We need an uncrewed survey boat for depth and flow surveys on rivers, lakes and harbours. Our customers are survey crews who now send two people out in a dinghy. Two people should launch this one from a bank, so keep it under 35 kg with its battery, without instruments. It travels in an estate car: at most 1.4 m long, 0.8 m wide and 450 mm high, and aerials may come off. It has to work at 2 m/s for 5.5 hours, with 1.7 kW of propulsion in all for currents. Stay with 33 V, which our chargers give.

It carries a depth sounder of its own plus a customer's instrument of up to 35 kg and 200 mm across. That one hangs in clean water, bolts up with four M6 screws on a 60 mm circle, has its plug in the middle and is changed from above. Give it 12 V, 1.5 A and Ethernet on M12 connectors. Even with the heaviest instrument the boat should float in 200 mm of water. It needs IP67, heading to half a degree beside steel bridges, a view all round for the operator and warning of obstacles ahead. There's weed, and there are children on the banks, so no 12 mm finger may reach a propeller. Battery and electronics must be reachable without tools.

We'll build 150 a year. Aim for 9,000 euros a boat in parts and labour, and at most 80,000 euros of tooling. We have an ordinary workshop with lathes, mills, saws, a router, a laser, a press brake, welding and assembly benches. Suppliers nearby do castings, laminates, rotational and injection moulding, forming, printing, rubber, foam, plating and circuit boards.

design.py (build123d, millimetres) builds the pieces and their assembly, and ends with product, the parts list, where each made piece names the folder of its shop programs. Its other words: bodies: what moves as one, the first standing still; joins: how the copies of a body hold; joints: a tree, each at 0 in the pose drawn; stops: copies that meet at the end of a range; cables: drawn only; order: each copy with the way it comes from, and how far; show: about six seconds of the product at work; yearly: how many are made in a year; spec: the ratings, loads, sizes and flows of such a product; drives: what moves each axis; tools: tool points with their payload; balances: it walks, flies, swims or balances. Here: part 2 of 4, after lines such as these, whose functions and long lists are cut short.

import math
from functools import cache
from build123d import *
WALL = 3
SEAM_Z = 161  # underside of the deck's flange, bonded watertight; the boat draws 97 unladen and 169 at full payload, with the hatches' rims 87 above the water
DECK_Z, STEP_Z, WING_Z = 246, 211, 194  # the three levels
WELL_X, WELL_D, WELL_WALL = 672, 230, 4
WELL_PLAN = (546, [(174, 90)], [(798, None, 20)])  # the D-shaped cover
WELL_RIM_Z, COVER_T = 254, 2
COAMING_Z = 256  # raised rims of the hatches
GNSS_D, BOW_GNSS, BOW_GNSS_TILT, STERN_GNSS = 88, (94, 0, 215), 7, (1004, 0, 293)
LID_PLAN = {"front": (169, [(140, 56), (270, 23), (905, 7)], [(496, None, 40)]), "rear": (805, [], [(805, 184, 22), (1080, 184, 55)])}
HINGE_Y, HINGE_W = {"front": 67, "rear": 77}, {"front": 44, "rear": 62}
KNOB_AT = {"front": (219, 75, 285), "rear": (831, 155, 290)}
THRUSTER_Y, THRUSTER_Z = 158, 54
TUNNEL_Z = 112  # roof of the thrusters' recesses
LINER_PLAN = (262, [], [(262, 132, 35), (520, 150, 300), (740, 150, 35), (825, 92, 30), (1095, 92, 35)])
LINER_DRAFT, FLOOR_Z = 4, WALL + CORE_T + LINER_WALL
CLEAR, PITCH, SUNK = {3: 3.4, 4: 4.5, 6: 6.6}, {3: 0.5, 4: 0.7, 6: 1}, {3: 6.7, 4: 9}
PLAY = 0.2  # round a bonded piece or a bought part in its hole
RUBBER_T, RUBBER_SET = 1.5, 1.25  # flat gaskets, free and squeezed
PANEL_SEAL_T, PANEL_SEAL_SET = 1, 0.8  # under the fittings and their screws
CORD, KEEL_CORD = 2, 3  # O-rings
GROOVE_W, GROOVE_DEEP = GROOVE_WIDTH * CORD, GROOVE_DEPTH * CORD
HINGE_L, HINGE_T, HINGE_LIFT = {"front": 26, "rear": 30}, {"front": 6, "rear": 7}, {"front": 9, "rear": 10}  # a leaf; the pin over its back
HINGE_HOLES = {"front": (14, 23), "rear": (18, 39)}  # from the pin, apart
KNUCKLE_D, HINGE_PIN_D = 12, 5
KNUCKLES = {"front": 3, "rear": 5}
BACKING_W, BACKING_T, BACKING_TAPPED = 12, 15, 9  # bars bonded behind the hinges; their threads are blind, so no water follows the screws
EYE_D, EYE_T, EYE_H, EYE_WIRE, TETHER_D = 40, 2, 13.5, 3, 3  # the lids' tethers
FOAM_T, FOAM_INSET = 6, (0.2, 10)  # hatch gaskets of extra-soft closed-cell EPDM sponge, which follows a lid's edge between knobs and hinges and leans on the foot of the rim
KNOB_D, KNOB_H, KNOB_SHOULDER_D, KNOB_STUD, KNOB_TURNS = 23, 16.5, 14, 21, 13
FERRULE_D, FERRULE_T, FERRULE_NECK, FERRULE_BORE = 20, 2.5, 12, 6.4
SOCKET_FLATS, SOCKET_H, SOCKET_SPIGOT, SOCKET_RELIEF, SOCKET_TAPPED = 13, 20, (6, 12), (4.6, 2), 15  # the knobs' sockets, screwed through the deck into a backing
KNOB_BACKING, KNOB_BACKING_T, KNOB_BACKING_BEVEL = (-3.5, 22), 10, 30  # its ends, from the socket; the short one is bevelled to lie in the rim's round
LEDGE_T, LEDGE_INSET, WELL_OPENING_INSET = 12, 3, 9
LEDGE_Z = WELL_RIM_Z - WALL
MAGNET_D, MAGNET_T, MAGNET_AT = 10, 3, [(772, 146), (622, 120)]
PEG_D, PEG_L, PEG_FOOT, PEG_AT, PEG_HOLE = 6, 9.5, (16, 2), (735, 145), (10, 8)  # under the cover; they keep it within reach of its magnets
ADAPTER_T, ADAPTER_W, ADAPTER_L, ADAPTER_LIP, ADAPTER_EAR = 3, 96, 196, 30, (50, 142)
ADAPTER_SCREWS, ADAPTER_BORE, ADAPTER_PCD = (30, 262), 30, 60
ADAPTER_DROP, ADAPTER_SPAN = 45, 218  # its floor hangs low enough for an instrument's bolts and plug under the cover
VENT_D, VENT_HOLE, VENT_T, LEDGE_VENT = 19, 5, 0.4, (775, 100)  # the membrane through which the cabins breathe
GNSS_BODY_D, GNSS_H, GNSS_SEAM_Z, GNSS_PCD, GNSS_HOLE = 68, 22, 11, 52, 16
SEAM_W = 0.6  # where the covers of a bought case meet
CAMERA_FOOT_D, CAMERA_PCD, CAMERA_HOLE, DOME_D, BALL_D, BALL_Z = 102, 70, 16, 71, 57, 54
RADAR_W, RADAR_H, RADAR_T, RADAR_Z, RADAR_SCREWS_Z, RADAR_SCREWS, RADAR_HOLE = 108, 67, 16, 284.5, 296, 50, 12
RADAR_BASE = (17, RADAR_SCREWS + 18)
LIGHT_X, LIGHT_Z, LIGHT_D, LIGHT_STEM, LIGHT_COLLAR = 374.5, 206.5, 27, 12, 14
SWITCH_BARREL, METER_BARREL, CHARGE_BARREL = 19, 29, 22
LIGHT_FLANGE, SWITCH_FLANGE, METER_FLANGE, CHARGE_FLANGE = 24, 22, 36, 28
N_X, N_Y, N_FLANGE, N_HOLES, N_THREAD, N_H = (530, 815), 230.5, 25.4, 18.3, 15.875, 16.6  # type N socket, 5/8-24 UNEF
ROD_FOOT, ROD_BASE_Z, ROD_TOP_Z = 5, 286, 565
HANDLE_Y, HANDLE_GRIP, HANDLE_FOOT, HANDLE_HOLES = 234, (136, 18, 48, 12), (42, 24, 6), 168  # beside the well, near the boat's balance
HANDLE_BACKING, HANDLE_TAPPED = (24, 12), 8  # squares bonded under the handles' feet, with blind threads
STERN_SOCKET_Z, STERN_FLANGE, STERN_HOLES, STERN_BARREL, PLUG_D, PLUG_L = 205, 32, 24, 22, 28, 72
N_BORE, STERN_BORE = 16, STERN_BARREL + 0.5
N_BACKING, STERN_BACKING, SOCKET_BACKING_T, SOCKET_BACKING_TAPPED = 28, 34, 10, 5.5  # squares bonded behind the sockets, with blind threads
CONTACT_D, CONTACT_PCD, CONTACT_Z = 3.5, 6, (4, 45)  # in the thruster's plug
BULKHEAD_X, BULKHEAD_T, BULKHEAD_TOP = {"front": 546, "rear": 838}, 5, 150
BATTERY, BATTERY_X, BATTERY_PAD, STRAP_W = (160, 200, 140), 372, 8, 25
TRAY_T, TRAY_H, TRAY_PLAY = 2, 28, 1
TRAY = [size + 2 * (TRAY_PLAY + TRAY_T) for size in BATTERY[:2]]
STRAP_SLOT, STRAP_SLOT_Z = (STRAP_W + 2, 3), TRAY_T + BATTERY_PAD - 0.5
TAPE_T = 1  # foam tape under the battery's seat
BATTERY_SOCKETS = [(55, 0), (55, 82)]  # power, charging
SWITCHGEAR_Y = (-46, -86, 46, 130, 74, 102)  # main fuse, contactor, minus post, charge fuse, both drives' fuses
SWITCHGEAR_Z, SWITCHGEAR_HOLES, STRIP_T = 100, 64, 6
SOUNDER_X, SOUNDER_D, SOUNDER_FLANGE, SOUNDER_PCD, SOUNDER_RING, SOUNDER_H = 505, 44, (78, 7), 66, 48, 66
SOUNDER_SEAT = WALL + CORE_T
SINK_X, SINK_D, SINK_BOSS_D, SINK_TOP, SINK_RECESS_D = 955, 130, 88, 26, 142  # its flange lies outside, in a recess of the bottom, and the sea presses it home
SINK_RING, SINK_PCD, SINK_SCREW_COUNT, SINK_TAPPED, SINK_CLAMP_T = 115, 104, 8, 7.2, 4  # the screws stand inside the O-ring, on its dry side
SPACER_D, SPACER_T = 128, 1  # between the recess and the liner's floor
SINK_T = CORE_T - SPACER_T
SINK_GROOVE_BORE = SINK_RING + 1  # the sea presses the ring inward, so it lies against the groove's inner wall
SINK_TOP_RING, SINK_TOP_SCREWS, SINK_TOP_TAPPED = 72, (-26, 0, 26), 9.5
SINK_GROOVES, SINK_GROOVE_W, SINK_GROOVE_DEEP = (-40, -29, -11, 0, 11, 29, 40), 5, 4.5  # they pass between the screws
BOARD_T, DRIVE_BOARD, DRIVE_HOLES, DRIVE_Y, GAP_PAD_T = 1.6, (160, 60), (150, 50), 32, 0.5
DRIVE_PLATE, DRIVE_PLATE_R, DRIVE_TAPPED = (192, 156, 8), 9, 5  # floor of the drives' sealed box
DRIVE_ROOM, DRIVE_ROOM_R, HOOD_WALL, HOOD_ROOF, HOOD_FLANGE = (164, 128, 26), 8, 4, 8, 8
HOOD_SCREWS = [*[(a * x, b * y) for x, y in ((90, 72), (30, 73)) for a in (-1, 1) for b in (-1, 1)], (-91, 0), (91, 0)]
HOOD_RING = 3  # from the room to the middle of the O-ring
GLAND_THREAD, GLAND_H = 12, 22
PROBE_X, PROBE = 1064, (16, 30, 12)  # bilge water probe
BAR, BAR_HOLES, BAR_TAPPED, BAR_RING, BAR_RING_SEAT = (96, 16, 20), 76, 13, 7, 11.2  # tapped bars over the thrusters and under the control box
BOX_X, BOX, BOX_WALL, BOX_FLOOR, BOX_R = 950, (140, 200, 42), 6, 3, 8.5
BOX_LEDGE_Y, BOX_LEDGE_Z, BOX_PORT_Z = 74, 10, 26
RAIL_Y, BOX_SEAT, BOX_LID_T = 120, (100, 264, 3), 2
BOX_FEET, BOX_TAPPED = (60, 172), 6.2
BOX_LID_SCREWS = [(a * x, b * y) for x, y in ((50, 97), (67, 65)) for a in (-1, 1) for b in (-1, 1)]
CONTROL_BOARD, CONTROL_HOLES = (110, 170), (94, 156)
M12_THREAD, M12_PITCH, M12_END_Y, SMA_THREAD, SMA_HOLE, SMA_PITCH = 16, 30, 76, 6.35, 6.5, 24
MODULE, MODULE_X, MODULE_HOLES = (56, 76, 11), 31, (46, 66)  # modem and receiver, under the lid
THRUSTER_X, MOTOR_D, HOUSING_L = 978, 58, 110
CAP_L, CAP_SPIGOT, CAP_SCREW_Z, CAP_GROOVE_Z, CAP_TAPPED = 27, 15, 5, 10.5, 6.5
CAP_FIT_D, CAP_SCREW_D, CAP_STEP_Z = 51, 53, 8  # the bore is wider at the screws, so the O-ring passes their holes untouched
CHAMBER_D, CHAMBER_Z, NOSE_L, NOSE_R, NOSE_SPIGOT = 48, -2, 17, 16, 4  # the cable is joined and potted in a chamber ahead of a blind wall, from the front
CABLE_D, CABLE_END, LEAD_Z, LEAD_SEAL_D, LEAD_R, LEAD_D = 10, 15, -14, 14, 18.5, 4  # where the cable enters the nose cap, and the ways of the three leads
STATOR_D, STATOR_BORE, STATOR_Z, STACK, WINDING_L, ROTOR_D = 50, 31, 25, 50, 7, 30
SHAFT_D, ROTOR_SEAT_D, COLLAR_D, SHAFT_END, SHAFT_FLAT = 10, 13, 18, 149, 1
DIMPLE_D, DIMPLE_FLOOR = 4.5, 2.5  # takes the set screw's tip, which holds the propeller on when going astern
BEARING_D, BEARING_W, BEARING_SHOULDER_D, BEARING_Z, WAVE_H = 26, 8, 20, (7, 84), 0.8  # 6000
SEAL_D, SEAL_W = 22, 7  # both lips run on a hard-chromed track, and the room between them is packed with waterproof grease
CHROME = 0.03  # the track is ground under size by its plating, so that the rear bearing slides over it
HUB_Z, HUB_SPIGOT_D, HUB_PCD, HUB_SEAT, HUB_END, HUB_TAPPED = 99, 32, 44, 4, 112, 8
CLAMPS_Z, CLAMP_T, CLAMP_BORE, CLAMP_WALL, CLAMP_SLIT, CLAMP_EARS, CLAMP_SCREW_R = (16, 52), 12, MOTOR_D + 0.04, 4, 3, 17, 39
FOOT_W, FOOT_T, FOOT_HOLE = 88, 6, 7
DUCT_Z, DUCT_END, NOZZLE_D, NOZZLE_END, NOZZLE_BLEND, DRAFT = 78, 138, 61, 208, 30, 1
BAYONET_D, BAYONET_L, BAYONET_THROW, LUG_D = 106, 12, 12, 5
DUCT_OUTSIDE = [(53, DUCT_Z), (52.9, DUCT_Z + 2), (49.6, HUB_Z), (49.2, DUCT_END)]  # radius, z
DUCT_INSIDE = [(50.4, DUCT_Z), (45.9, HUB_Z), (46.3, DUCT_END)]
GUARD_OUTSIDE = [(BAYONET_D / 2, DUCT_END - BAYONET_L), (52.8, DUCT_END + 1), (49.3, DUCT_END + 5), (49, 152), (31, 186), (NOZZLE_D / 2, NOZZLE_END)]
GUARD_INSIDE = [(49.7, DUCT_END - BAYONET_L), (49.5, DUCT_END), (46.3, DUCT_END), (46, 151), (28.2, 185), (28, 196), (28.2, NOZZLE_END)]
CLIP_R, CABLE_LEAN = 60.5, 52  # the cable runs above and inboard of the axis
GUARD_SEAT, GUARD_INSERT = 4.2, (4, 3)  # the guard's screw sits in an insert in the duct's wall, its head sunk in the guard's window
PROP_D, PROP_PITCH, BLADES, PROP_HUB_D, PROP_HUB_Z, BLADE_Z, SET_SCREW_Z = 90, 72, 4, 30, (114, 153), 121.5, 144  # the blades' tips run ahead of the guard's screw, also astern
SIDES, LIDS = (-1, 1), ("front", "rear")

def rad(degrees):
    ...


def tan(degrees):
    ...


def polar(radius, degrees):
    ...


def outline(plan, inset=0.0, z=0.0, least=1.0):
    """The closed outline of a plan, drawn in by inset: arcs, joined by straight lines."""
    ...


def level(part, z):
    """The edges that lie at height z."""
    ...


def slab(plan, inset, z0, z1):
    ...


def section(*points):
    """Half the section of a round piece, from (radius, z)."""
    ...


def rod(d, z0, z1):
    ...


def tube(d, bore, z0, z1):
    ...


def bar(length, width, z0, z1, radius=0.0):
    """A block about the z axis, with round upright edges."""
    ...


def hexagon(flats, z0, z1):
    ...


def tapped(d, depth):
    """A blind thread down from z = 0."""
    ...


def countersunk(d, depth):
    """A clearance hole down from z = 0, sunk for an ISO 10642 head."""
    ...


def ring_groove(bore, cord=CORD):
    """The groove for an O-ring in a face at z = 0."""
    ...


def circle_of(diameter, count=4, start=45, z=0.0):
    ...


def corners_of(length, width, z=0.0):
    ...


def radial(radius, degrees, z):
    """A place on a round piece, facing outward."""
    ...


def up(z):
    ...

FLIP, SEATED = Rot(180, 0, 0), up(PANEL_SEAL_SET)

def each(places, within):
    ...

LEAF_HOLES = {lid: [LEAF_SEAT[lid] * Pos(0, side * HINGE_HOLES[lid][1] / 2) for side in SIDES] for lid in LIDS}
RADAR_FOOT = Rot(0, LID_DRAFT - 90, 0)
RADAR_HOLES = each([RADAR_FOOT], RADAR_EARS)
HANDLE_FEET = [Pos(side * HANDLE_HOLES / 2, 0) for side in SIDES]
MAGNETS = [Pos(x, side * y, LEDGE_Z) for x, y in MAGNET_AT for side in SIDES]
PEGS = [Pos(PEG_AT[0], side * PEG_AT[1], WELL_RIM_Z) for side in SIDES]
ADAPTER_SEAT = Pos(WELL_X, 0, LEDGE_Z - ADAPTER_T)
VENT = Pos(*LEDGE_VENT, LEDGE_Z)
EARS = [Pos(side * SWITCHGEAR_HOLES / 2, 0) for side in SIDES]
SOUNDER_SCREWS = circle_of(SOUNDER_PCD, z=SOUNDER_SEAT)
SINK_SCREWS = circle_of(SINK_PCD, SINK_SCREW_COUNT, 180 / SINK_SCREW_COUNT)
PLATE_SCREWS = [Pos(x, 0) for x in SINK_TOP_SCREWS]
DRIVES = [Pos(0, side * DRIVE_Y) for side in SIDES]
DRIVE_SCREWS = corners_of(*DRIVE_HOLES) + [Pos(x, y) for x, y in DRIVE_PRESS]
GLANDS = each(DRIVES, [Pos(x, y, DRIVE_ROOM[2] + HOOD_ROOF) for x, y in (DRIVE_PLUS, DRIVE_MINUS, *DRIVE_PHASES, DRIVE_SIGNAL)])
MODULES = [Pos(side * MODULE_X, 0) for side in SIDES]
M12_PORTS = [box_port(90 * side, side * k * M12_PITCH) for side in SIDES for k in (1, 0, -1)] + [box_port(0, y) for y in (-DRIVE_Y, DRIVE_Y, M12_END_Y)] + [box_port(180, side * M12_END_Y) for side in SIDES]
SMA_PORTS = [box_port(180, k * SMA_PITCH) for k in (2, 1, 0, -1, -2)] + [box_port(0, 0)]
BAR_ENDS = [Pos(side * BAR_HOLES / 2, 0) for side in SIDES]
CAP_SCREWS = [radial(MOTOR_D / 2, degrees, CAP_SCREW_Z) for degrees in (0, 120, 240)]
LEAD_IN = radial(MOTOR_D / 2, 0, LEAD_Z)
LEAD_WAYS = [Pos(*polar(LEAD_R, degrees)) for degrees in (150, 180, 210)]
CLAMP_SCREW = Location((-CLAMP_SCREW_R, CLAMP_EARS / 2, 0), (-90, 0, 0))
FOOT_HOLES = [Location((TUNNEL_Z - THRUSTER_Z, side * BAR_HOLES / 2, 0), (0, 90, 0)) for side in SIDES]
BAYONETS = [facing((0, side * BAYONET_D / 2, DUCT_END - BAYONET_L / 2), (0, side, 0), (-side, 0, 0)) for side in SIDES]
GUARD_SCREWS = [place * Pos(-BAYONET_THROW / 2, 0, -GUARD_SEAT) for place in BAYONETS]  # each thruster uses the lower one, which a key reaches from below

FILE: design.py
def make_well_ledge():
    """Joins the well's tube to the deck; carries the adapter and the cover's magnets."""
    with BuildPart() as ledge:
        add(slab(WELL_PLAN, LEDGE_INSET, LEDGE_Z - LEDGE_T, LEDGE_Z))
        add(ADAPTER_SEAT * rod(WELL_D, -LEDGE_T, LEDGE_T), mode=Mode.SUBTRACT)
        add(ADAPTER_SEAT * bar(ADAPTER_EAR[0] + 1, 2 * ADAPTER_EAR[1] + 1, 0, LEDGE_T, 6), mode=Mode.SUBTRACT)
        add([ADAPTER_SEAT * place * rod(5, 0, -7) for place in corners_of(*ADAPTER_SCREWS)], mode=Mode.SUBTRACT)
        add([place * rod(MAGNET_D + PLAY, 0, -MAGNET_T) for place in MAGNETS], mode=Mode.SUBTRACT)
        add([place * up(-WALL) * rod(PEG_HOLE[0], 0, -PEG_HOLE[1]) for place in PEGS], mode=Mode.SUBTRACT)
        add(VENT * rod(VENT_HOLE, 0, -LEDGE_T), mode=Mode.SUBTRACT)
    return ledge.part


def make_vent():
    with BuildPart() as vent:
        add(rod(VENT_D, 0, VENT_T))
    return vent.part


def make_well_cover():
    with BuildPart() as cover:
        extrude(Face(outline(WELL_PLAN)), amount=COVER_T, dir=(0, 0, 1))
    return cover.part


def peg_profile():
    """From its point to its foot."""
    foot, thickness = PEG_FOOT[0] / 2, PEG_FOOT[1]
    return [(PEG_D / 2 - 1.5, -PEG_L), (PEG_D / 2, 2 - PEG_L), (PEG_D / 2, -thickness), (foot, -thickness), (foot, 0)]


def make_cover_peg():
    with BuildPart() as peg:
        revolve(section((0, -PEG_L), *peg_profile(), (0, 0)), Axis.Z)
    return peg.part


def channel(width, height, length, thickness):
    """A bent channel along y, its back on z = 0; the inner radius is one thickness."""
    with BuildPart() as bent:
        with BuildSketch(Plane.XZ):
            with Locations((0, height)):
                RectangleRounded(width, 2 * height, 2 * thickness)
                RectangleRounded(width - 2 * thickness, 2 * (height - thickness), thickness, mode=Mode.SUBTRACT)
            split(bisect_by=Plane.XZ.offset(-height), keep=Keep.TOP)
        extrude(amount=length / 2, both=True)
    return bent.part


def make_adapter():
    """The cranked bridge from which an instrument hangs in the well."""
    t, drop, leg, tip = ADAPTER_T, ADAPTER_DROP, ADAPTER_SPAN / 2, ADAPTER_EAR[1]
    under, over = [(leg, 0), (leg, drop), (tip, drop)], [(leg - t, t), (leg - t, drop + t), (tip, drop + t)]
    with BuildPart() as adapter:
        with BuildSketch(Plane.YZ) as crank:
            half = under + over[::-1]
            Polygon(*half, *[(-y, z) for y, z in half[::-1]], align=None)
            for corners, radius in (((under[0], over[1]), 2 * t), ((under[1], over[0]), t)):
                fillet([v for v in crank.vertices() if (round(abs(v.X)), round(v.Y)) in corners], radius)
        extrude(amount=ADAPTER_EAR[0] / 2, both=True)
        fillet([e for e in edges().filter_by(Axis.Z) if abs(e.center().Y) > tip - 1], 6)
        add(channel(ADAPTER_W, ADAPTER_LIP, ADAPTER_L, t))
        Hole(ADAPTER_BORE / 2)
        with Locations(*circle_of(ADAPTER_PCD)):
            Hole(CLEAR[6] / 2)
        with GridLocations(*ADAPTER_SCREWS, 2, 2):
            Hole(CLEAR[4] / 2)
    return adapter.part


def bulkhead(half):
    """Fills the liner's section; its cut corners let bilge water pass."""
    def side(z):
        return half - (SEAM_Z - z) * tan(LINER_DRAFT), z
    edge = [(side(FLOOR_Z)[0] - 12, FLOOR_Z), side(FLOOR_Z + 12), side(BULKHEAD_TOP)]
    with BuildPart() as wall:
        with BuildSketch():
            Polygon(*edge, *[(-y, z) for y, z in edge[::-1]], align=None)
        extrude(amount=BULKHEAD_T)
    return wall.part


def make_front_bulkhead():
    with BuildPart() as wall:
        add(bulkhead(LINER_PLAN[2][2][1]))
        with Locations(*[(y, SWITCHGEAR_Z) for y in SWITCHGEAR_Y]), GridLocations(0, SWITCHGEAR_HOLES, 1, 2):
            Hole(CLEAR[4] / 2)
    return wall.part


def make_tapped_strip():
    """Bonded behind the bulkhead, where no spanner reaches once the deck is on."""
    with BuildPart() as strip:
        add(bar(SWITCHGEAR_HOLES + BACKING_W, BACKING_W, 0, STRIP_T))
        with Locations(*EARS):
            Hole(4 / 2)  # M4
    return strip.part


def make_rear_bulkhead():
    return bulkhead(LINER_PLAN[2][-1][1])


def make_tapped_bar():
    with BuildPart() as strip:
        Box(*BAR, align=(Align.CENTER, Align.CENTER, Align.MAX))
        add([place * tapped(6, BAR_TAPPED) for place in BAR_ENDS], mode=Mode.SUBTRACT)
        add([place * rod(BAR_RING_SEAT, 0, -GROOVE_DEEP) for place in BAR_ENDS], mode=Mode.SUBTRACT)
    return strip.part


def make_battery_seat():
    """A tray with four lips; the strap passes through the two side ones."""
    length, width = TRAY
    with BuildPart() as tray:
        add(channel(length, TRAY_H, width - 8 * TRAY_T, TRAY_T))
        add(Rot(0, 0, 90) * channel(width, TRAY_H, length - 8 * TRAY_T, TRAY_T))
        with Locations((0, 0, STRAP_SLOT_Z)):
            Box(STRAP_SLOT[0], width + 2, STRAP_SLOT[1], mode=Mode.SUBTRACT)
    return tray.part


def make_seat_tape():
    with BuildPart() as tape:
        add(bar(50, BATTERY[1] - 10, 0, TAPE_T))
    return tape.part


def make_battery_pad():
    with BuildPart() as cushion:
        with BuildSketch():
            RectangleRounded(50, BATTERY[1] - 10, 5)
        extrude(amount=BATTERY_PAD)
    return cushion.part


def make_heat_sink():
    """Its grooved flange lies flush with the bottom; its boss stands through both skins and carries the drives' box."""
    with BuildPart() as sink:
        add([rod(SINK_D, 0, SINK_T), rod(SINK_BOSS_D, SINK_T, SINK_TOP)])
        with Locations(*[(0, y) for y in SINK_GROOVES]):
            Box(SINK_D + 2, SINK_GROOVE_W, 2 * SINK_GROOVE_DEEP, mode=Mode.SUBTRACT)
        add([up(SINK_T) * FLIP * ring_groove(SINK_GROOVE_BORE, KEEL_CORD), up(SINK_TOP) * FLIP * ring_groove(SINK_TOP_RING)], mode=Mode.SUBTRACT)
        add([up(SINK_T) * place * tapped(4, SINK_TAPPED) for place in SINK_SCREWS], mode=Mode.SUBTRACT)
        add([up(SINK_TOP) * place * tapped(4, SINK_TOP_TAPPED) for place in PLATE_SCREWS], mode=Mode.SUBTRACT)
    return sink.part


def sink_ring(d, thickness):
    with BuildPart() as ring:
        add(tube(d, SINK_BOSS_D + 2, 0, thickness))
        with Locations(*SINK_SCREWS):
            Hole(CLEAR[4] / 2)
    return ring.part


def make_keel_spacer():
    """Welded to both skins with solvent; it keeps the liner off the recess's round, where the sheet lies fuller."""
    return sink_ring(SPACER_D, SPACER_T)


def make_sink_clamp():
    """Spreads the heat sink's screws over the liner's floor."""
    return sink_ring(SINK_D, SINK_CLAMP_T)


def round_the_drives(margin, z0, z1):
    return bar(DRIVE_ROOM[0] + 2 * margin, DRIVE_ROOM[1] + 2 * margin, z0, z1, DRIVE_ROOM_R + margin)


def make_drive_plate():
    """It lies on the heat sink with thermal paste; the boards' threads are blind."""
    top = DRIVE_PLATE[2]
    with BuildPart() as plate:
        add(bar(*DRIVE_PLATE[:2], 0, top, DRIVE_PLATE_R))
        add(round_the_drives(HOOD_RING + GROOVE_W / 2, top - GROOVE_DEEP, top).cut(round_the_drives(HOOD_RING - GROOVE_W / 2, 0, top)), mode=Mode.SUBTRACT)
        add([up(top) * place * countersunk(4, top) for place in PLATE_SCREWS], mode=Mode.SUBTRACT)
        add([up(top) * place * tapped(3, DRIVE_TAPPED) for place in each(DRIVES, DRIVE_SCREWS)], mode=Mode.SUBTRACT)
        with Locations(*HOOD_SCREWS):
            Hole(4 / 2)  # M4
    return plate.part


def make_drive_hood():
    """Shuts both drives off from the bilge; each lead has its gland, right over its terminal."""
    with BuildPart() as hood:
        add([bar(*DRIVE_PLATE[:2], 0, HOOD_FLANGE, DRIVE_PLATE_R), round_the_drives(HOOD_WALL, 0, DRIVE_ROOM[2] + HOOD_ROOF)])
        add(round_the_drives(0, 0, DRIVE_ROOM[2]), mode=Mode.SUBTRACT)
        add([place * rod(GLAND_THREAD, 0, -HOOD_ROOF) for place in GLANDS], mode=Mode.SUBTRACT)  # M12 x 1.5
        with Locations(*HOOD_SCREWS):
            Hole(CLEAR[4] / 2)
    return hood.part


def make_hood_ring():
    path = round_the_drives(HOOD_RING, -1, 0).faces().sort_by(Axis.Z)[-1].outer_wire()
    with BuildPart() as ring:
        with BuildSketch(Plane(path @ 0, z_dir=path % 0)):
            Circle(CORD / 2)
        sweep(path=path)
    return ring.part


# ---------------------------------------------------------------- hatches

def hatch_gasket(lid):
    with BuildPart() as gasket:
        extrude(Face(outline(LID_PLAN[lid], FOAM_INSET[0]), [outline(LID_PLAN[lid], FOAM_INSET[1])]), amount=FOAM_T, dir=(0, 0, 1))
    return gasket.part


def make_front_gasket():
    return hatch_gasket("front")


def make_rear_gasket():
    return hatch_gasket("rear")


def make_hinge_leaf(lid, inner):
    """The pin runs along y; the deck's leaf has the outer knuckles, the lid's those between them."""
    width, lift, root = HINGE_W[lid], HINGE_LIFT[lid], -4.5 if inner else -2
    along = Rot(90, 0, 0)
    pitch, play = width / KNUCKLES[lid], 0.1 * inner
    joints = [k * pitch - width / 2 for k in range(KNUCKLES[lid] + 1)]
    middle, outer = ([(a + sign * play, b - sign * play) for a, b in zip(joints[first::2], joints[first + 1::2])] for first, sign in ((1, 1), (0, -1)))
    with BuildPart() as leaf:
        add(Pos((HINGE_L[lid] + root) / 2, 0) * bar(HINGE_L[lid] - root, width, -lift, HINGE_T[lid] - lift, 1.5))
        add([along * rod(KNUCKLE_D + 0.6, *ends) for ends in (outer if inner else middle)], mode=Mode.SUBTRACT)
        add([along * rod(KNUCKLE_D, *ends) for ends in (middle if inner else outer)])
        add(along * rod(HINGE_PIN_D + 0.05 * inner, -width, width), mode=Mode.SUBTRACT)
        add([place * up(HINGE_T[lid]) * countersunk(4, lift) for place in LEAF_HOLES[lid]], mode=Mode.SUBTRACT)
    return leaf.part


def make_hinge_pin(lid):
    with BuildPart() as pin:
        Cylinder(HINGE_PIN_D / 2, HINGE_W[lid], rotation=(90, 0, 0))
    return pin.part


def backing_holes(lid):
    return [Pos(0, side * HINGE_HOLES[lid][1] / 2) * FLIP for side in SIDES]


def hinge_backing(lid):
    with BuildPart() as block:
        add(bar(BACKING_W, HINGE_HOLES[lid][1] + BACKING_W, 0, BACKING_T))
        add([place * tapped(4, BACKING_TAPPED) for place in backing_holes(lid)], mode=Mode.SUBTRACT)
    return block.part


def make_front_hinge_backing():
    return hinge_backing("front")


def make_rear_hinge_backing():
    return hinge_backing("rear")


def socket_backing(side, holes, bore):
    with BuildPart() as block:
        add(bar(side, side, 0, SOCKET_BACKING_T))
        Hole(bore / 2)
        add([place * FLIP * tapped(3, SOCKET_BACKING_TAPPED) for place in corners_of(holes, holes)], mode=Mode.SUBTRACT)
    return block.part


def make_antenna_backing():
    return socket_backing(N_BACKING, N_HOLES, N_BORE)


def make_handle_backing():
    side, thickness = HANDLE_BACKING
    with BuildPart() as block:
        add(bar(side, side, 0, thickness))
        add(FLIP * tapped(6, HANDLE_TAPPED), mode=Mode.SUBTRACT)
    return block.part


def make_stern_backing():
    return socket_backing(STERN_BACKING, STERN_HOLES, STERN_BORE)


def make_knob():
    """A captive M6 screw with a seven-lobed head; z = 0 is its seat on the lid."""
    shoulder = FERRULE_T + PANEL_SEAL_SET
    with BuildPart() as knob:
        with BuildSketch(Plane.XY.offset(KNOB_H - 7)) as head:
            Circle(KNOB_D / 2)
            with PolarLocations(KNOB_D / 2 + 1.2, 7):
                Circle(3.2, mode=Mode.SUBTRACT)
            fillet(head.vertices(), 1)
        extrude(amount=7)
        chamfer(level(knob, KNOB_H), 0.6)
        revolve(section((0, -KNOB_STUD), (2.4, -KNOB_STUD), (3, 0.6 - KNOB_STUD), (3, shoulder), (KNOB_SHOULDER_D / 2, shoulder), (7.5, KNOB_H - 7), (0, KNOB_H - 7)), Axis.Z)
    return knob.part


def make_ferrule(lid):
    """Its neck lands on the socket when the gasket is squeezed 37 %, and takes the knob's force off the lid."""
    outer, neck, bore, foot = FERRULE_D / 2, FERRULE_NECK / 2, FERRULE_BORE / 2, COAMING_Z + SOCKET_H - KNOB_AT[lid][2]
    with BuildPart() as ferrule:
        revolve(section((bore, foot), (neck, foot), (neck, 0), (outer, 0), (outer, 1), (outer - 1.5, FERRULE_T), (bore, FERRULE_T)), Axis.Z)
    return ferrule.part


def make_tether_eye():
    ring = (EYE_H - EYE_T - EYE_WIRE / 2) / 2
    with BuildPart() as eye:
        with Locations(Location((0, 0, EYE_T + ring), (0, 90, 0))):
            Torus(ring, EYE_WIRE / 2)
        add(rod(EYE_D, 0, EYE_T))
    return eye.part


def spigot_profile():
    """The threaded end of a knob's socket, from its tip to its shoulder."""
    (d, length), (relief, width) = SOCKET_SPIGOT, SOCKET_RELIEF
    return [(d / 2 - 0.7, -length), (d / 2, 0.7 - length), (d / 2, -width), (relief / 2, -width), (relief / 2, 0)]


def make_knob_socket():
    """Set on sealant, and locked in its backing with high-strength thread lock."""
    with BuildPart() as socket:
        add(hexagon(SOCKET_FLATS, 0, SOCKET_H))
        revolve(section((0, -SOCKET_SPIGOT[1]), *spigot_profile(), (0, 0)), Axis.Z)
        add(up(SOCKET_H) * tapped(6, SOCKET_TAPPED), mode=Mode.SUBTRACT)
    return socket.part


def make_knob_backing():
    short, long = KNOB_BACKING
    with BuildPart() as block:
        with BuildSketch(Plane.XZ):
            Polygon((short, 0), (long, 0), (long, KNOB_BACKING_T), (short - KNOB_BACKING_T * tan(KNOB_BACKING_BEVEL), KNOB_BACKING_T), align=None)
        extrude(amount=BACKING_W / 2, both=True)
        Hole(SOCKET_SPIGOT[0] / 2)  # M6
    return block.part


# ---------------------------------------------------------------- bought fittings

def make_gnss_antenna():
    """The metal base: a flange with four flat lugs."""
    with BuildPart() as antenna:
        add(rod(GNSS_D, 0, 2.5))
        with BuildSketch() as lugs:
            Circle(GNSS_BODY_D / 2 + 2)
            for turn in (45, -45):
                Rectangle(GNSS_D, 10, rotation=turn)
            fillet([v for v in lugs.vertices() if math.hypot(v.X, v.Y) < GNSS_BODY_D / 2 + 3], 5)
            Circle(GNSS_D / 2 - 0.5, mode=Mode.INTERSECT)
        extrude(amount=4.5)
        add(rod(GNSS_BODY_D, 0, GNSS_SEAM_Z))
        chamfer(level(antenna, GNSS_SEAM_Z), SEAM_W / 2)
        add(rod(12, 0, -14))  # TNC socket
        add([place * FLIP * tapped(4, 8.5) for place in circle_of(GNSS_PCD)], mode=Mode.SUBTRACT)
    return antenna.part


def make_gnss_radome():
    with BuildPart() as radome:
        revolve(section((0, GNSS_SEAM_Z), (GNSS_BODY_D / 2, GNSS_SEAM_Z), (GNSS_BODY_D / 2, GNSS_H - 1.5), (0, GNSS_H)), Axis.Z)
        fillet(level(radome, GNSS_H - 1.5), 4)
        chamfer(level(radome, GNSS_SEAM_Z), SEAM_W / 2)
    return radome.part


def make_camera_base():
    with BuildPart() as base:
        with BuildSketch(Plane.XZ):
            with BuildLine():
                bowl = ThreePointArc((CAMERA_FOOT_D / 2, 0), (59, 11), (62.5, 23))
                Polyline(bowl @ 1, (6.1, 23), (6.1, 12), (0, 12), (0, -12), (6, -12), (6, 0), bowl @ 0)
            make_face()
        revolve(axis=Axis.Z)
        add([place * FLIP * tapped(4, 9) for place in circle_of(CAMERA_PCD)], mode=Mode.SUBTRACT)
    return base.part


def make_camera_shroud():
    with BuildPart() as shroud:
        with BuildSketch(Plane.XZ):
            with BuildLine():
                shoulder = ThreePointArc((63, 23), (59.5, 33.5), (51, 42))
                Polyline(shoulder @ 1, (31, 42), (31, 23), shoulder @ 0)
            make_face()
        revolve(axis=Axis.Z)
        with BuildSketch(Plane.XY.offset(30)):  # the seam of a small cover, aft
            for width, mode in ((7 + SEAM_W, Mode.ADD), (7 - SEAM_W, Mode.SUBTRACT)):
                SlotArc(Edge.make_circle(57, start_angle=-18, end_angle=18), width, mode=mode)
        extrude(amount=12, mode=Mode.SUBTRACT)
    return shroud.part


def make_camera_bezel():
    with BuildPart() as bezel:
        revolve(section((31, 42), (50, 42), (47, 45), (37, 47), (31, 47)), Axis.Z)
    return bezel.part


def make_camera_dome():
    foot, centre = 47, 50.5
    with BuildPart() as dome:
        for d, mode in ((DOME_D, Mode.ADD), (DOME_D - 4, Mode.SUBTRACT)):
            with BuildSketch(Plane.XZ):
                with BuildLine():
                    crown = CenterArc((0, centre), d / 2, 0, 90)
                    Polyline(crown @ 1, (0, foot), (d / 2, foot), crown @ 0)
                make_face()
            revolve(axis=Axis.Z, mode=mode)
    return dome.part


def make_camera_ball():
    with BuildPart() as ball:
        with Locations((0, 0, BALL_Z)):
            Sphere(BALL_D / 2)
        add(rod(12, 12, BALL_Z))
        add(radial(BALL_D / 2, 180, BALL_Z) * rod(14, 1, -3), mode=Mode.SUBTRACT)  # lens
    return ball.part


def make_radar():
    """Stands upright on a foot that meets the plinth's draft; the origin is the middle of the foot."""
    with BuildPart() as radar:
        with BuildSketch(Plane.YZ.offset(-2)):
            with Locations((0, RADAR_Z + RADAR_H / 2 - RADAR_SCREWS_Z)):
                RectangleRounded(RADAR_W, RADAR_H, 9)
        extrude(amount=1 - RADAR_T)
        fillet([edge for group in (edges().group_by(Axis.X)[k] for k in (0, -1)) for edge in group], 2)
        with BuildSketch(Plane.YZ.offset(3 - RADAR_T)):  # the seam of its front cover
            with Locations((0, RADAR_Z + RADAR_H / 2 - RADAR_SCREWS_Z)):
                Rectangle(RADAR_W + 2, RADAR_H + 2)
                RectangleRounded(RADAR_W - 2 * SEAM_W, RADAR_H - 2 * SEAM_W, 9 - SEAM_W, mode=Mode.SUBTRACT)
        extrude(amount=SEAM_W, mode=Mode.SUBTRACT)
        add([RADAR_FOOT * bar(*RADAR_BASE, 0, 4, 3), RADAR_FOOT * rod(RADAR_HOLE - 1, 0, -12)])
        add([place * FLIP * tapped(4, 9) for place in RADAR_HOLES], mode=Mode.SUBTRACT)
    return radar.part


def make_light_base():
    with BuildPart() as base:
        revolve(section((0, -14), (LIGHT_STEM / 2, -14), (LIGHT_STEM / 2, 0), (LIGHT_FLANGE / 2, 0), (LIGHT_FLANGE / 2, 5), (11.5, 5.5), (11.5, 6.5), (13, 7.5), (13, LIGHT_COLLAR), (0, LIGHT_COLLAR)), Axis.Z)
    return base.part


def make_light_globe():
    with BuildPart() as globe:
        with Locations((0, 0, 18.5)):
            Sphere(LIGHT_D / 2)
        split(bisect_by=Plane.XY.offset(LIGHT_COLLAR))
    return globe.part


def make_panel_seal(d, bore):
    with BuildPart() as seal:
        add(tube(d, bore, 0, PANEL_SEAL_T))
    return seal.part


def make_foot_seal(d, bore, pcd):
    with BuildPart() as seal:
        add(tube(d, bore, 0, PANEL_SEAL_T))
        with Locations(*circle_of(pcd)):
            Hole(CLEAR[4] / 2)
    return seal.part


def make_flange_seal(size, bore, screws, d):
    with BuildPart() as seal:
        add(bar(*size, 0, PANEL_SEAL_T, 3))
        Hole(bore / 2)
        with Locations(*screws):
            Hole(CLEAR[d] / 2)
    return seal.part


def make_back_nut(d, flats, height=3):
    with BuildPart() as nut:
        add(hexagon(flats, 0, height))
        Hole(d / 2)
    return nut.part


def make_switch():
    with BuildPart() as body:
        revolve(section((0, -30), (8.5, -30), (8.5, -16), (SWITCH_BARREL / 2, -16), (SWITCH_BARREL / 2, 0), (SWITCH_FLANGE / 2, 0), (SWITCH_FLANGE / 2, 1.2), (10.2, 2), (7.35, 2), (7.35, -3.1), (0, -3.1)), Axis.Z)
        with Locations((0, 0, -33.5)), GridLocations(4.75, 0, 3, 1):
            Box(0.5, 2.8, 7)  # solder tabs
    return body.part


def make_switch_button():
    with BuildPart() as button:
        add(rod(14.5, -0.6, 2.3))
        fillet(level(button, 2.3), 0.25)
        add(tube(11, 11 - 2 * SEAM_W, 2, 2.3), mode=Mode.SUBTRACT)  # edge of the lit ring
    return button.part


def make_voltmeter():
    with BuildPart() as meter:
        with BuildSketch(Plane.XZ):
            with BuildLine():
                glass = ThreePointArc((METER_FLANGE / 2, 1.2), (9, 3.3), (0, 4))
                Polyline(glass @ 1, (0, -26), (METER_BARREL / 2, -26), (METER_BARREL / 2, 0), (METER_FLANGE / 2, 0), glass @ 0)
            make_face()
        revolve(axis=Axis.Z)
    return meter.part


def make_charge_socket():
    with BuildPart() as socket:
        revolve(section((0, -24), (CHARGE_BARREL / 2, -24), (CHARGE_BARREL / 2, 0), (CHARGE_FLANGE / 2, 0), (CHARGE_FLANGE / 2, 6), (CHARGE_BARREL / 2, 6), (CHARGE_BARREL / 2, 14), (8.5, 14), (8.5, 4), (0, 4)), Axis.Z)
    return socket.part


def make_charge_cap():
    with BuildPart() as cap:
        revolve(section((CHARGE_BARREL / 2, 6), (13, 6), (13, 16), (12, 17), (2, 17), (2, 18), (3, 18), (3, 20), (0, 20), (0, 14.5), (CHARGE_BARREL / 2, 14.5)), Axis.Z)
        add([place * rod(2, 7, 18) for place in circle_of(26.8, 12)], mode=Mode.SUBTRACT)  # grip
    return cap.part


def make_antenna_socket():
    """Type N, with the standard's 25.4 mm flange."""
    thread = N_THREAD / 2
    with BuildPart() as socket:
        add(bar(N_FLANGE, N_FLANGE, 0, 2, 2.5))
        revolve(section((0, -20), (3.5, -20), (3.5, -8), (7.5, -8), (7.5, 0), (7, 2), (7, 7), (thread, 7), (thread, N_H - 2), (6.8, N_H - 2), (6.8, N_H), (4.1, N_H), (4.1, 8), (1.5, 8), (1.5, 13), (0, 13)), Axis.Z)
        with GridLocations(N_HOLES, N_HOLES, 2, 2):
            Hole(CLEAR[3] / 2)
    return socket.part

def make_antenna_base():
    top = ROD_BASE_Z - STEP_Z
    with BuildPart() as base:
        revolve(section((N_THREAD / 2, ROD_FOOT), (10, ROD_FOOT), (10, top), (8, top), (8, top - 25), (0, top - 25), (0, N_H), (N_THREAD / 2, N_H)), Axis.Z)
        add([tube(21, 19, z, z + 1) for z in (14, 24, 38, 54)], mode=Mode.SUBTRACT)
    return base.part


def make_antenna_rod():
    foot, top = ROD_BASE_Z - STEP_Z, ROD_TOP_Z - STEP_Z
    with BuildPart() as whip:
        revolve(section((0, foot - 25), (7.95, foot - 25), (7.95, foot), (9, foot), (9, top - 20), (10.25, top - 20), (10.25, top), (0, top)), Axis.Z)
        fillet(level(whip, top), 2)
    return whip.part


def make_handle():
    """A bridge handle, set on sealant."""
    length, width, height, thickness = HANDLE_GRIP
    with BuildPart() as handle:
        with BuildSketch(Plane.XZ):
            RectangleRounded(length, 2 * height, 2 * thickness)
            RectangleRounded(length - 2 * thickness, 2 * (height - thickness), thickness, mode=Mode.SUBTRACT)
        extrude(amount=width / 2, both=True)
        fillet([edge for group in (edges().group_by(Axis.Y)[k] for k in (0, -1)) for edge in group], 4)
        split(bisect_by=Plane.XY)
        add([Pos(side * (HANDLE_HOLES / 2 - 9), 0) * bar(*HANDLE_FOOT[:2], 0, HANDLE_FOOT[2], 4) for side in SIDES])
        add([place * rod(CLEAR[6], -1, HANDLE_FOOT[2] + 1) for place in HANDLE_FEET], mode=Mode.SUBTRACT)
    return handle.part


def make_stern_socket():
    with BuildPart() as socket:
        add(bar(STERN_FLANGE, STERN_FLANGE, 0, 3, 3))
        revolve(section((0, -18), (STERN_BARREL / 2, -18), (STERN_BARREL / 2, 15), (9, 15), (9, 4), (0, 4)), Axis.Z)
        with GridLocations(STERN_HOLES, STERN_HOLES, 2, 2):
            Hole(CLEAR[3] / 2)
    return socket.part


def make_thruster_plug():
    r, bore = PLUG_D / 2, STERN_BARREL / 2
    with BuildPart() as plug:
        revolve(section((bore, 5), (r - 0.5, 5), (r - 0.5, 44), (r - 3, 47), (r - 3, 50), (r - 1, 51), (r - 1, 63), (8, 68), (7, PLUG_L), (0, PLUG_L), (0, 15), (bore, 15)), Axis.Z)
        add([place * rod(4, 50, 66) for place in circle_of(PLUG_D + 1, 8)], mode=Mode.SUBTRACT)  # grip of the gland nut
        add(Pos(-r, 0) * bar(3, 12, 10, 36), mode=Mode.SUBTRACT)
        add([rod(CABLE_D + PLAY, CONTACT_Z[1], PLUG_L), *(place * rod(CONTACT_D, *CONTACT_Z) for place in circle_of(CONTACT_PCD, 3))], mode=Mode.SUBTRACT)
    return plug.part


def make_plug_contact():
    with BuildPart() as contact:
        add(rod(CONTACT_D, *CONTACT_Z))
    return contact.part


def make_plug_latch():
    with BuildPart() as latch:
        add(Pos(-PLUG_D / 2 - 0.25, 0) * bar(3.5, 11, 11, 35, 1))
        add([Pos(-PLUG_D / 2 - 2, 0) * bar(1.6, 12, z, z + 1.5) for z in (24, 28, 31.5)], mode=Mode.SUBTRACT)
    return latch.part


def make_sounder():
    """Its face lies flush with the keel, and its flange on the doubler."""
    flange, top = SOUNDER_FLANGE[0] / 2, SOUNDER_SEAT + SOUNDER_FLANGE[1]
    with BuildPart() as sounder:
        revolve(section((0, 0), (SOUNDER_D / 2, 0), (SOUNDER_D / 2, SOUNDER_SEAT), (flange, SOUNDER_SEAT), (flange, top), (27, top), (27, SOUNDER_H - 12), (7, SOUNDER_H - 10), (7, SOUNDER_H), (0, SOUNDER_H)), Axis.Z)
        add(up(SOUNDER_SEAT) * ring_groove(SOUNDER_RING), mode=Mode.SUBTRACT)
        with Locations(*SOUNDER_SCREWS):
            Hole(CLEAR[4] / 2)
    return sounder.part


def make_bilge_probe():
    """Its two pins end just over the floor."""
    with BuildPart() as probe:
        add(bar(*PROBE[:2], 0, PROBE[2], 3))
        add(bar(PROBE[0], PROBE[1] - 14, 0, 6), mode=Mode.SUBTRACT)
        add([Pos(0, side * 4) * rod(2, 1.5, 6) for side in SIDES])
    return probe.part


def make_battery():
    with BuildPart() as battery:
        add(bar(*BATTERY[:2], 0, BATTERY[2], 8))
        chamfer(level(battery, 0) + level(battery, BATTERY[2]), 2)
        add([Pos(x, y, BATTERY[2]) * rod(18, 0, -10) for x, y in BATTERY_SOCKETS], mode=Mode.SUBTRACT)
        add(Pos(-48, 0) * bar(24, 90, BATTERY[2] - 22, BATTERY[2], 8), mode=Mode.SUBTRACT)  # grip
    return battery.part


def make_battery_plug():
    with BuildPart() as plug:
        add(Pos(5, 0) * bar(36, 26, 0, 20, 5))
        add(rod(18.02, 0, -9))
    return plug.part


def make_battery_strap():
    half, foot, top = TRAY[1] / 2, -2, BATTERY[2]
    with BuildPart() as strap:
        with BuildSketch(Plane.YZ):
            with Locations((0, (foot + top + 1.5) / 2)):
                RectangleRounded(2 * half + 3, top + 1.5 - foot, 2)
                RectangleRounded(2 * half, top - 1.5 - foot, 0.5, mode=Mode.SUBTRACT)
        extrude(amount=STRAP_W / 2, both=True)
        add(Pos(0, -40) * bar(STRAP_W + 7, 44, top, top + 10, 4))  # cam buckle
    return strap.part


def switchgear(body, studs, height):
    """A part on two ears, with M6 studs for its leads."""
    with BuildPart() as part:
        add([bar(SWITCHGEAR_HOLES + 14, 20, 0, 5, 6), body])
        add([Pos(x, y) * rod(6, height, height + 12) for x, y in studs])
        with Locations(*EARS):
            Hole(CLEAR[4] / 2)
    return part.part


def make_fuse():
    return switchgear(bar(50, 24, 0, 18, 3), [(-15, 0), (15, 0)], 18)


def make_contactor():
    return switchgear(rod(44, 0, 48), [(0, -11), (0, 11)], 48)


def make_minus_post():
    return switchgear(bar(50, 20, 0, 14, 3), [(-15, 0), (0, 0), (15, 0)], 14)


# ---------------------------------------------------------------- control box and boards

def make_control_case():
    length, width, height = BOX
    with BuildPart() as case:
        add(bar(length, width, 0, height, BOX_R))
        add(bar(length - 2 * BOX_WALL, width - 2 * BOX_WALL, BOX_LEDGE_Z, height, BOX_R), mode=Mode.SUBTRACT)
        add(bar(length - 2 * BOX_WALL, 2 * BOX_LEDGE_Y, BOX_FLOOR, height, BOX_R), mode=Mode.SUBTRACT)
        add([Pos(x, y, height) * tapped(3, BOX_TAPPED) for x, y in BOX_LID_SCREWS], mode=Mode.SUBTRACT)
        add([place * tapped(3, BOX_TAPPED) for place in corners_of(*CONTROL_HOLES, BOX_LEDGE_Z)], mode=Mode.SUBTRACT)
        add([place * FLIP * tapped(4, BOX_TAPPED) for place in corners_of(*BOX_FEET)], mode=Mode.SUBTRACT)
        add([place * rod(M12_THREAD, 1, -BOX_WALL - 1) for place in M12_PORTS], mode=Mode.SUBTRACT)  # M16 x 1.5
        add([place * rod(SMA_HOLE, 1, -BOX_WALL - 1) for place in SMA_PORTS], mode=Mode.SUBTRACT)
    return case.part


def make_control_lid():
    with BuildPart() as lid:
        with BuildSketch():
            RectangleRounded(*BOX[:2], BOX_R)
            with Locations(*BOX_LID_SCREWS, *each(MODULES, corners_of(*MODULE_HOLES))):
                Circle(CLEAR[3] / 2, mode=Mode.SUBTRACT)
        extrude(amount=BOX_LID_T)
    return lid.part


def make_control_gasket():
    with BuildPart() as gasket:
        with BuildSketch():
            RectangleRounded(BOX[0] + 2, BOX[1] + 2, BOX_R + 1)
            RectangleRounded(BOX[0] - 2 * BOX_WALL - 2, BOX[1] - 2 * BOX_WALL - 2, BOX_R, mode=Mode.SUBTRACT)
            with Locations(*BOX_LID_SCREWS):
                Circle(CLEAR[3] / 2, mode=Mode.SUBTRACT)
        extrude(amount=RUBBER_T)
    return gasket.part


def make_control_seat():
    with BuildPart() as seat:
        with BuildSketch():
            RectangleRounded(*BOX_SEAT[:2], 8)
            RectangleRounded(BOX_SEAT[0] - 36, BOX_FEET[1] - 32, 12, mode=Mode.SUBTRACT)
            with GridLocations(*BOX_FEET, 2, 2):
                Circle(CLEAR[4] / 2, mode=Mode.SUBTRACT)
            with GridLocations(BAR_HOLES, 2 * RAIL_Y, 2, 2):
                Circle(7.5 / 2, mode=Mode.SUBTRACT)
        extrude(amount=BOX_SEAT[2])
    return seat.part


def board(size, screws, thickness=BOARD_T):
    with BuildPart() as plate:
        with BuildSketch():
            RectangleRounded(*size, 3)
            with Locations(*screws):
                Circle(3.2 / 2, mode=Mode.SUBTRACT)
        extrude(amount=thickness)
    return plate.part


def make_control_board():
    return board(CONTROL_BOARD, corners_of(*CONTROL_HOLES))


def make_drive_board():
    return board(DRIVE_BOARD, DRIVE_SCREWS)


def make_gap_pad():
    return board(DRIVE_BOARD, DRIVE_SCREWS, GAP_PAD_T)


def make_module():
    """A cased module that hangs under the control box's lid."""
    with BuildPart() as module:
        add(bar(*MODULE[:2], -MODULE[2], 0, 3))
        add([place * tapped(3, 7) for place in corners_of(*MODULE_HOLES)], mode=Mode.SUBTRACT)
    return module.part


def make_m12_socket():
    with BuildPart() as socket:
        add([hexagon(19, 0, 4), rod(M12_THREAD, 0, -10)])
        add(rod(12, 4, -5), mode=Mode.SUBTRACT)
    return socket.part


def make_m12_plug():
    with BuildPart() as plug:
        revolve(section((0, -4), (6, -4), (6, 4), (7.4, 4), (7.4, 16), (6.5, 17), (6.5, 30), (4.5, 38), (0, 38)), Axis.Z)
    return plug.part


def make_m12_cap():
    with BuildPart() as cap:
        add([rod(12, -4, 4), rod(15, 4, 9)])
    return cap.part


def make_sma_socket():
    with BuildPart() as socket:
        add([hexagon(8, -BOX_WALL - 2.5, -BOX_WALL), rod(SMA_THREAD, -BOX_WALL, 9)])
    return socket.part


def make_sma_plug():
    with BuildPart() as plug:
        add([hexagon(8, 4, 12), rod(6, 12, 24)])
        add(rod(SMA_THREAD, 4, 9), mode=Mode.SUBTRACT)
    return plug.part


# ---------------------------------------------------------------- thruster

def housing_outside():
    r, spigot = MOTOR_D / 2, HUB_SPIGOT_D / 2
    return [(r - 0.3, 0), (r, 0.3), (r, HUB_Z - 0.5), (r - 0.5, HUB_Z), (spigot, HUB_Z), (spigot, HOUSING_L - 0.8), (spigot - 0.8, HOUSING_L)]


def housing_bore():
    """From the front: seats of the nose cap, the stator, the rear bearing and its wave washer."""
    cap, stator, bearing = CAP_FIT_D / 2, STATOR_D / 2 + 0.025, BEARING_D / 2
    stack_end, washer_end = STATOR_Z + STACK, BEARING_Z[1] + BEARING_W + WAVE_H
    return [(CAP_SCREW_D / 2 + 0.4, 0), (CAP_SCREW_D / 2, 1), (CAP_SCREW_D / 2, CAP_STEP_Z), (cap, CAP_STEP_Z + 2.2), (cap, CAP_SPIGOT + 1), (stator, CAP_SPIGOT + 2), (stator, stack_end), (stator - 1, stack_end), (stator - 1, BEARING_Z[1]),
            (bearing + 0.5, BEARING_Z[1]), (bearing, BEARING_Z[1] + 0.5), (bearing, washer_end), (BEARING_SHOULDER_D / 2, washer_end)]


def seal_bore():
    """From the rear: the seat of both seals."""
    r, floor = SEAL_D / 2, HOUSING_L - 2 * SEAL_W
    return [(r + 0.4, HOUSING_L), (r, HOUSING_L - 1), (r, floor), (BEARING_SHOULDER_D / 2, floor)]


def make_motor_housing():
    with BuildPart() as housing:
        revolve(section(*housing_outside(), *seal_bore(), *housing_bore()[::-1]), Axis.Z)
        add([place * tapped(4, HUB_TAPPED) for place in circle_of(HUB_PCD, start=0, z=HUB_Z)], mode=Mode.SUBTRACT)
        add([place * countersunk(3, 4) for place in CAP_SCREWS], mode=Mode.SUBTRACT)
    return housing.part


def cap_spigot():
    r, land = CAP_FIT_D / 2 - 0.025, CAP_SCREW_D / 2 - 0.05
    return [(r - 0.6, CAP_SPIGOT), (r, CAP_SPIGOT - 0.6), (r, CAP_STEP_Z + 0.3), (land, CAP_STEP_Z - 0.7), (land, 0), (MOTOR_D / 2 - 0.3, 0), (MOTOR_D / 2, -0.3)]


def cap_bore():
    r, relief = BEARING_D / 2, BEARING_SHOULDER_D / 2
    return [(r + 0.5, CAP_SPIGOT), (r, CAP_SPIGOT - 0.5), (r, BEARING_Z[0]), (relief, BEARING_Z[0]), (relief, BEARING_Z[0] - 3)]


def cap_chamber():
    return [(CHAMBER_D / 2 + 0.5, -CAP_L), (CHAMBER_D / 2, 0.5 - CAP_L), (CHAMBER_D / 2, CHAMBER_Z)]


def make_nose_cap():
    with BuildPart() as cap:
        revolve(section((0, CHAMBER_Z), (0, cap_bore()[-1][1]), *cap_bore()[::-1], *cap_spigot(), (MOTOR_D / 2, -CAP_L), *cap_chamber()), Axis.Z)
        add(tube(MOTOR_D, CAP_FIT_D - 2 * GROOVE_DEEP, CAP_GROOVE_Z, CAP_GROOVE_Z + GROOVE_W), mode=Mode.SUBTRACT)
        add([place * up((CAP_SCREW_D - MOTOR_D) / 2) * tapped(3, CAP_TAPPED) for place in CAP_SCREWS], mode=Mode.SUBTRACT)
        add([LEAD_IN * rod(LEAD_SEAL_D, 1, -8), *(place * rod(LEAD_D, CAP_SPIGOT, CHAMBER_Z) for place in LEAD_WAYS)], mode=Mode.SUBTRACT)
    return cap.part


def make_nose_cone():
    """Set into the wet resin, it closes the cable's chamber."""
    spigot = CHAMBER_D / 2 - 0.3
    with BuildPart() as cone:
        revolve(section((0, NOSE_SPIGOT), (spigot - 0.5, NOSE_SPIGOT), (spigot, NOSE_SPIGOT - 0.5), (spigot, 0), (MOTOR_D / 2, 0), (MOTOR_D / 2, -NOSE_L), (0, -NOSE_L)), Axis.Z)
        fillet(level(cone, -NOSE_L), NOSE_R)
        add(rod(CHAMBER_D - 6, NOSE_SPIGOT, 4 - NOSE_L), mode=Mode.SUBTRACT)
        fillet(level(cone, 4 - NOSE_L), NOSE_R - 4)
    return cone.part


def make_lead_seal():
    with BuildPart() as seal:
        add(tube(LEAD_SEAL_D + 0.8, CABLE_D, -0.5, -5.5))
    return seal.part


def shaft_profile():
    """From the front journal to the propeller's end."""
    track, journal, seat, collar = SHAFT_D / 2 - 0.01 - CHROME, SHAFT_D / 2 + 0.005, ROTOR_SEAT_D / 2 - 0.015, COLLAR_D / 2
    front, rotor_end = BEARING_Z[0] + BEARING_W, STATOR_Z + STACK + 2
    return [(journal - 0.5, BEARING_Z[0]), (journal, BEARING_Z[0] + 0.5), (journal, front), (seat - 0.4, front), (seat, front + 0.4), (seat, rotor_end), (collar, rotor_end),
            (collar, BEARING_Z[1] - 0.6), (seat, BEARING_Z[1] - 0.6), (seat, BEARING_Z[1]), (journal, BEARING_Z[1]), (journal, BEARING_Z[1] + BEARING_W),
            (track, BEARING_Z[1] + BEARING_W), (track, SHAFT_END - 2), (track - 0.8, SHAFT_END)]


def make_shaft():
    with BuildPart() as shaft:
        revolve(section((0, BEARING_Z[0]), *shaft_profile(), (0, SHAFT_END)), Axis.Z)
        add(Pos(SHAFT_D - SHAFT_FLAT, 0) * bar(SHAFT_D, SHAFT_D, PROP_HUB_Z[0], SHAFT_END), mode=Mode.SUBTRACT)
        add(radial(DIMPLE_FLOOR, 0, SET_SCREW_Z) * rod(DIMPLE_D, 0, SHAFT_D), mode=Mode.SUBTRACT)
    return shaft.part


def make_stator():
    with BuildPart() as stator:
        add(tube(STATOR_D, STATOR_BORE, 0, STACK))
        with Locations((0, 0, STACK / 2)), PolarLocations(STATOR_BORE / 2, 12):
            Box(2.4, 1.6, STACK, mode=Mode.SUBTRACT)  # slot mouths
    return stator.part


def make_end_winding():
    with BuildPart() as winding:
        add(tube(STATOR_D - 4, STATOR_BORE + 2, 0, WINDING_L))
        chamfer(level(winding, WINDING_L), 2)
        with Locations((0, 0, WINDING_L)), PolarLocations(STATOR_D / 2 - 5, 12, 15):
            Box(10, 0.8, WINDING_L, mode=Mode.SUBTRACT)  # between the coils
    return winding.part


def make_rotor():
    with BuildPart() as rotor:
        add(tube(ROTOR_D, ROTOR_SEAT_D, -2, STACK + 2))
        with Locations((0, 0, STACK / 2)), PolarLocations(ROTOR_D / 2, 10):
            Box(5, 0.5, STACK + 4, mode=Mode.SUBTRACT)  # between the magnets
    return rotor.part


def make_bearing_ring(outer):
    with BuildPart() as ring:
        add(tube(BEARING_D, 15.7, 0, BEARING_W) if outer else tube(15.1, SHAFT_D, 0, BEARING_W))
        if outer:
            chamfer(ring.edges().filter_by(GeomType.CIRCLE).sort_by(SortBy.RADIUS)[-2:], 0.3)
    return ring.part


def make_wave_washer():
    wave = (WAVE_H - 0.3) / 2
    rims = [Edge.make_spline([(*polar(d / 2, a), wave + wave * math.cos(rad(3 * a))) for a in range(0, 360, 10)], periodic=True) for d in (21.4, 25.6)]
    with BuildPart() as washer:
        extrude(Face.make_surface_from_curves(*rims), amount=0.3, dir=(0, 0, 1))
    return washer.part


def make_shaft_seal():
    """The lip's open side, at +z, faces the water."""
    r, room = SHAFT_D / 2, (SEAL_D - SHAFT_D) / 2
    case = [(0.93, 0), (1, 0.1), (1, 0.9), (0.93, 1), (0.76, 1), (0.72, 0.95), (0.72, 0.28)]
    lip = [(0.3, 0.28), (0.25, 0.42), (0.3, 0.56), (0.4, 0.66), (0.36, 0.88), (0.3, 0.95), (0.23, 0.95), (-0.03, 0.72), (0.2, 0.28), (0.22, 0)]
    with BuildPart() as seal:
        revolve(section(*[(r + a * room, b * SEAL_W) for a, b in case], *[(r + a * SEAL_W, b * SEAL_W) for a, b in lip]), Axis.Z)
    return seal.part


def clamp_outline():
    """Ring, neck, foot and ears of a motor's clamp; +x is up."""
    roof, ring = TUNNEL_Z - THRUSTER_Z, MOTOR_D / 2 + CLAMP_WALL
    foot = [(roof - FOOT_T, FOOT_W / 2), (roof - 1.5, FOOT_W / 2), (roof, FOOT_W / 2 - 4)]
    with BuildSketch() as clamp:
        Circle(ring)
        Polygon((0, -CLAMP_T / 2), (roof - FOOT_T, -CLAMP_T / 2), *[(x, -y) for x, y in foot], *foot[::-1], (roof - FOOT_T, CLAMP_T / 2), (0, CLAMP_T / 2), align=None)
        Rectangle(CLAMP_SCREW_R + 5, CLAMP_EARS, align=(Align.MAX, Align.CENTER))
        fillet([v for v in clamp.vertices() if abs(abs(v.Y) - CLAMP_T / 2) < 1e-3], 4.5)
        fillet([v for v in clamp.vertices() if abs(abs(v.Y) - CLAMP_EARS / 2) < 1e-3], 2.1)
    return clamp.face()


def make_motor_clamp():
    with BuildPart() as clamp:
        extrude(clamp_outline(), amount=CLAMP_T / 2, both=True)
        Hole(CLAMP_BORE / 2)
        Box(CLAMP_SCREW_R + 6, CLAMP_SLIT, CLAMP_T, align=(Align.MAX, Align.CENTER, Align.CENTER), mode=Mode.SUBTRACT)
        add([CLAMP_SCREW * rod(CLEAR[4], 1, -CLAMP_EARS / 2), CLAMP_SCREW * rod(4, 0, -CLAMP_EARS)], mode=Mode.SUBTRACT)  # M4 in the far ear
        add([place * rod(FOOT_HOLE, 0, -FOOT_T) for place in FOOT_HOLES], mode=Mode.SUBTRACT)
    return clamp.part


def drafted_ring(d, thickness, z0, z1):
    less = (z1 - z0) * tan(DRAFT)
    return Solid.revolve(section(((d - thickness) / 2, z0), ((d + thickness) / 2, z0), ((d + thickness) / 2 - less, z1), ((d - thickness) / 2 + less, z1)), 360, Axis.Z)


def drafted_vanes(count, r0, r1, thickness, z0, z1):
    tip = thickness / 2 - (z1 - z0) * tan(DRAFT)
    vane = Solid.extrude(Face(Wire.make_polygon([(r0, -thickness / 2, z0), (r0, thickness / 2, z0), (r0, tip, z1), (r0, -tip, z1)])), (r1 - r0, 0, 0))
    return [Rot(0, 0, 360 * (k + 0.5) / count) * vane for k in range(count)]


def make_duct():
    """The duct with its weed grille and the hub that is screwed to the motor."""
    motor, bore, hub = MOTOR_D / 2, DUCT_INSIDE[1][0], HUB_SPIGOT_D / 2 + 0.15
    with BuildPart() as duct:
        revolve(section(*DUCT_OUTSIDE, *DUCT_INSIDE[::-1]), Axis.Z)
        revolve(section((hub, HUB_Z), (motor, HUB_Z), (motor - 0.2, HUB_Z + 10), (motor - 2.4, HUB_Z + 10), (motor - 2.6, HUB_Z + HUB_SEAT),
                        (hub + 2.1, HUB_Z + HUB_SEAT), (hub + 1.85, HUB_END), (hub + 0.25, HUB_END)), Axis.Z)
        add([drafted_ring(motor + bore, 2.2, HUB_Z, HUB_Z + 7), *drafted_vanes(8, motor - 1, bore + 1, 2.6, HUB_Z, HUB_Z + 10)])
        with Locations(*circle_of(HUB_PCD, start=0)):
            Hole(CLEAR[4] / 2)
        with BuildSketch(Plane.XY.offset(DUCT_Z)):  # clip for the cable
            with Locations((CLIP_R, 0)):
                Circle(CABLE_D / 2 + 2.4)
                Rectangle(CLIP_R - DUCT_INSIDE[0][0] - 0.6, 5, align=(Align.MAX, Align.CENTER))
                Circle(CABLE_D / 2 + 0.1, mode=Mode.SUBTRACT)
                Rectangle(CABLE_D, CABLE_D - 1.5, align=(Align.MIN, Align.CENTER), mode=Mode.SUBTRACT)
        extrude(amount=6, taper=DRAFT)
        add([place * Pos(BAYONET_THROW / 2, 0) * rod(LUG_D, -5.2, -1) for place in BAYONETS])
        add([place * rod(d, 5, z) for place in GUARD_SCREWS for d, z in ((6, 0), (GUARD_INSERT[0], -5))], mode=Mode.SUBTRACT)
    return duct.part


def bayonet_slot(depth):
    """An L-shaped window for a lug; the guard's screw stands in its corner."""
    with BuildPart() as slot:
        with BuildSketch():
            SlotCenterToCenter(BAYONET_THROW, LUG_D + 0.7)
            with Locations((-BAYONET_THROW / 2, 0)):
                Rectangle(LUG_D + 1.6, BAYONET_L / 2, align=(Align.CENTER, Align.MAX))
        extrude(amount=-depth)
    return slot.part


def make_guard():
    """The nozzle with its grille; it turns onto the duct's two lugs."""
    throat, grille = GUARD_INSIDE[-2]
    with BuildPart() as guard:
        with BuildSketch(Plane.XZ) as wall:
            Polygon(*GUARD_OUTSIDE, *GUARD_INSIDE[::-1], align=None)
            fillet([v for v in wall.vertices() if round(v.Y) in (GUARD_OUTSIDE[-2][1], GUARD_INSIDE[-3][1])], NOZZLE_BLEND)
        revolve(axis=Axis.Z)
        add([*(drafted_ring(d, 2, grille, grille + 8) for d in (13, 35)), *drafted_vanes(6, 6.5, throat + 1, 2, grille, grille + 8)])
        add([place * up(0.5) * bayonet_slot(5.5) for place in BAYONETS], mode=Mode.SUBTRACT)
    return guard.part
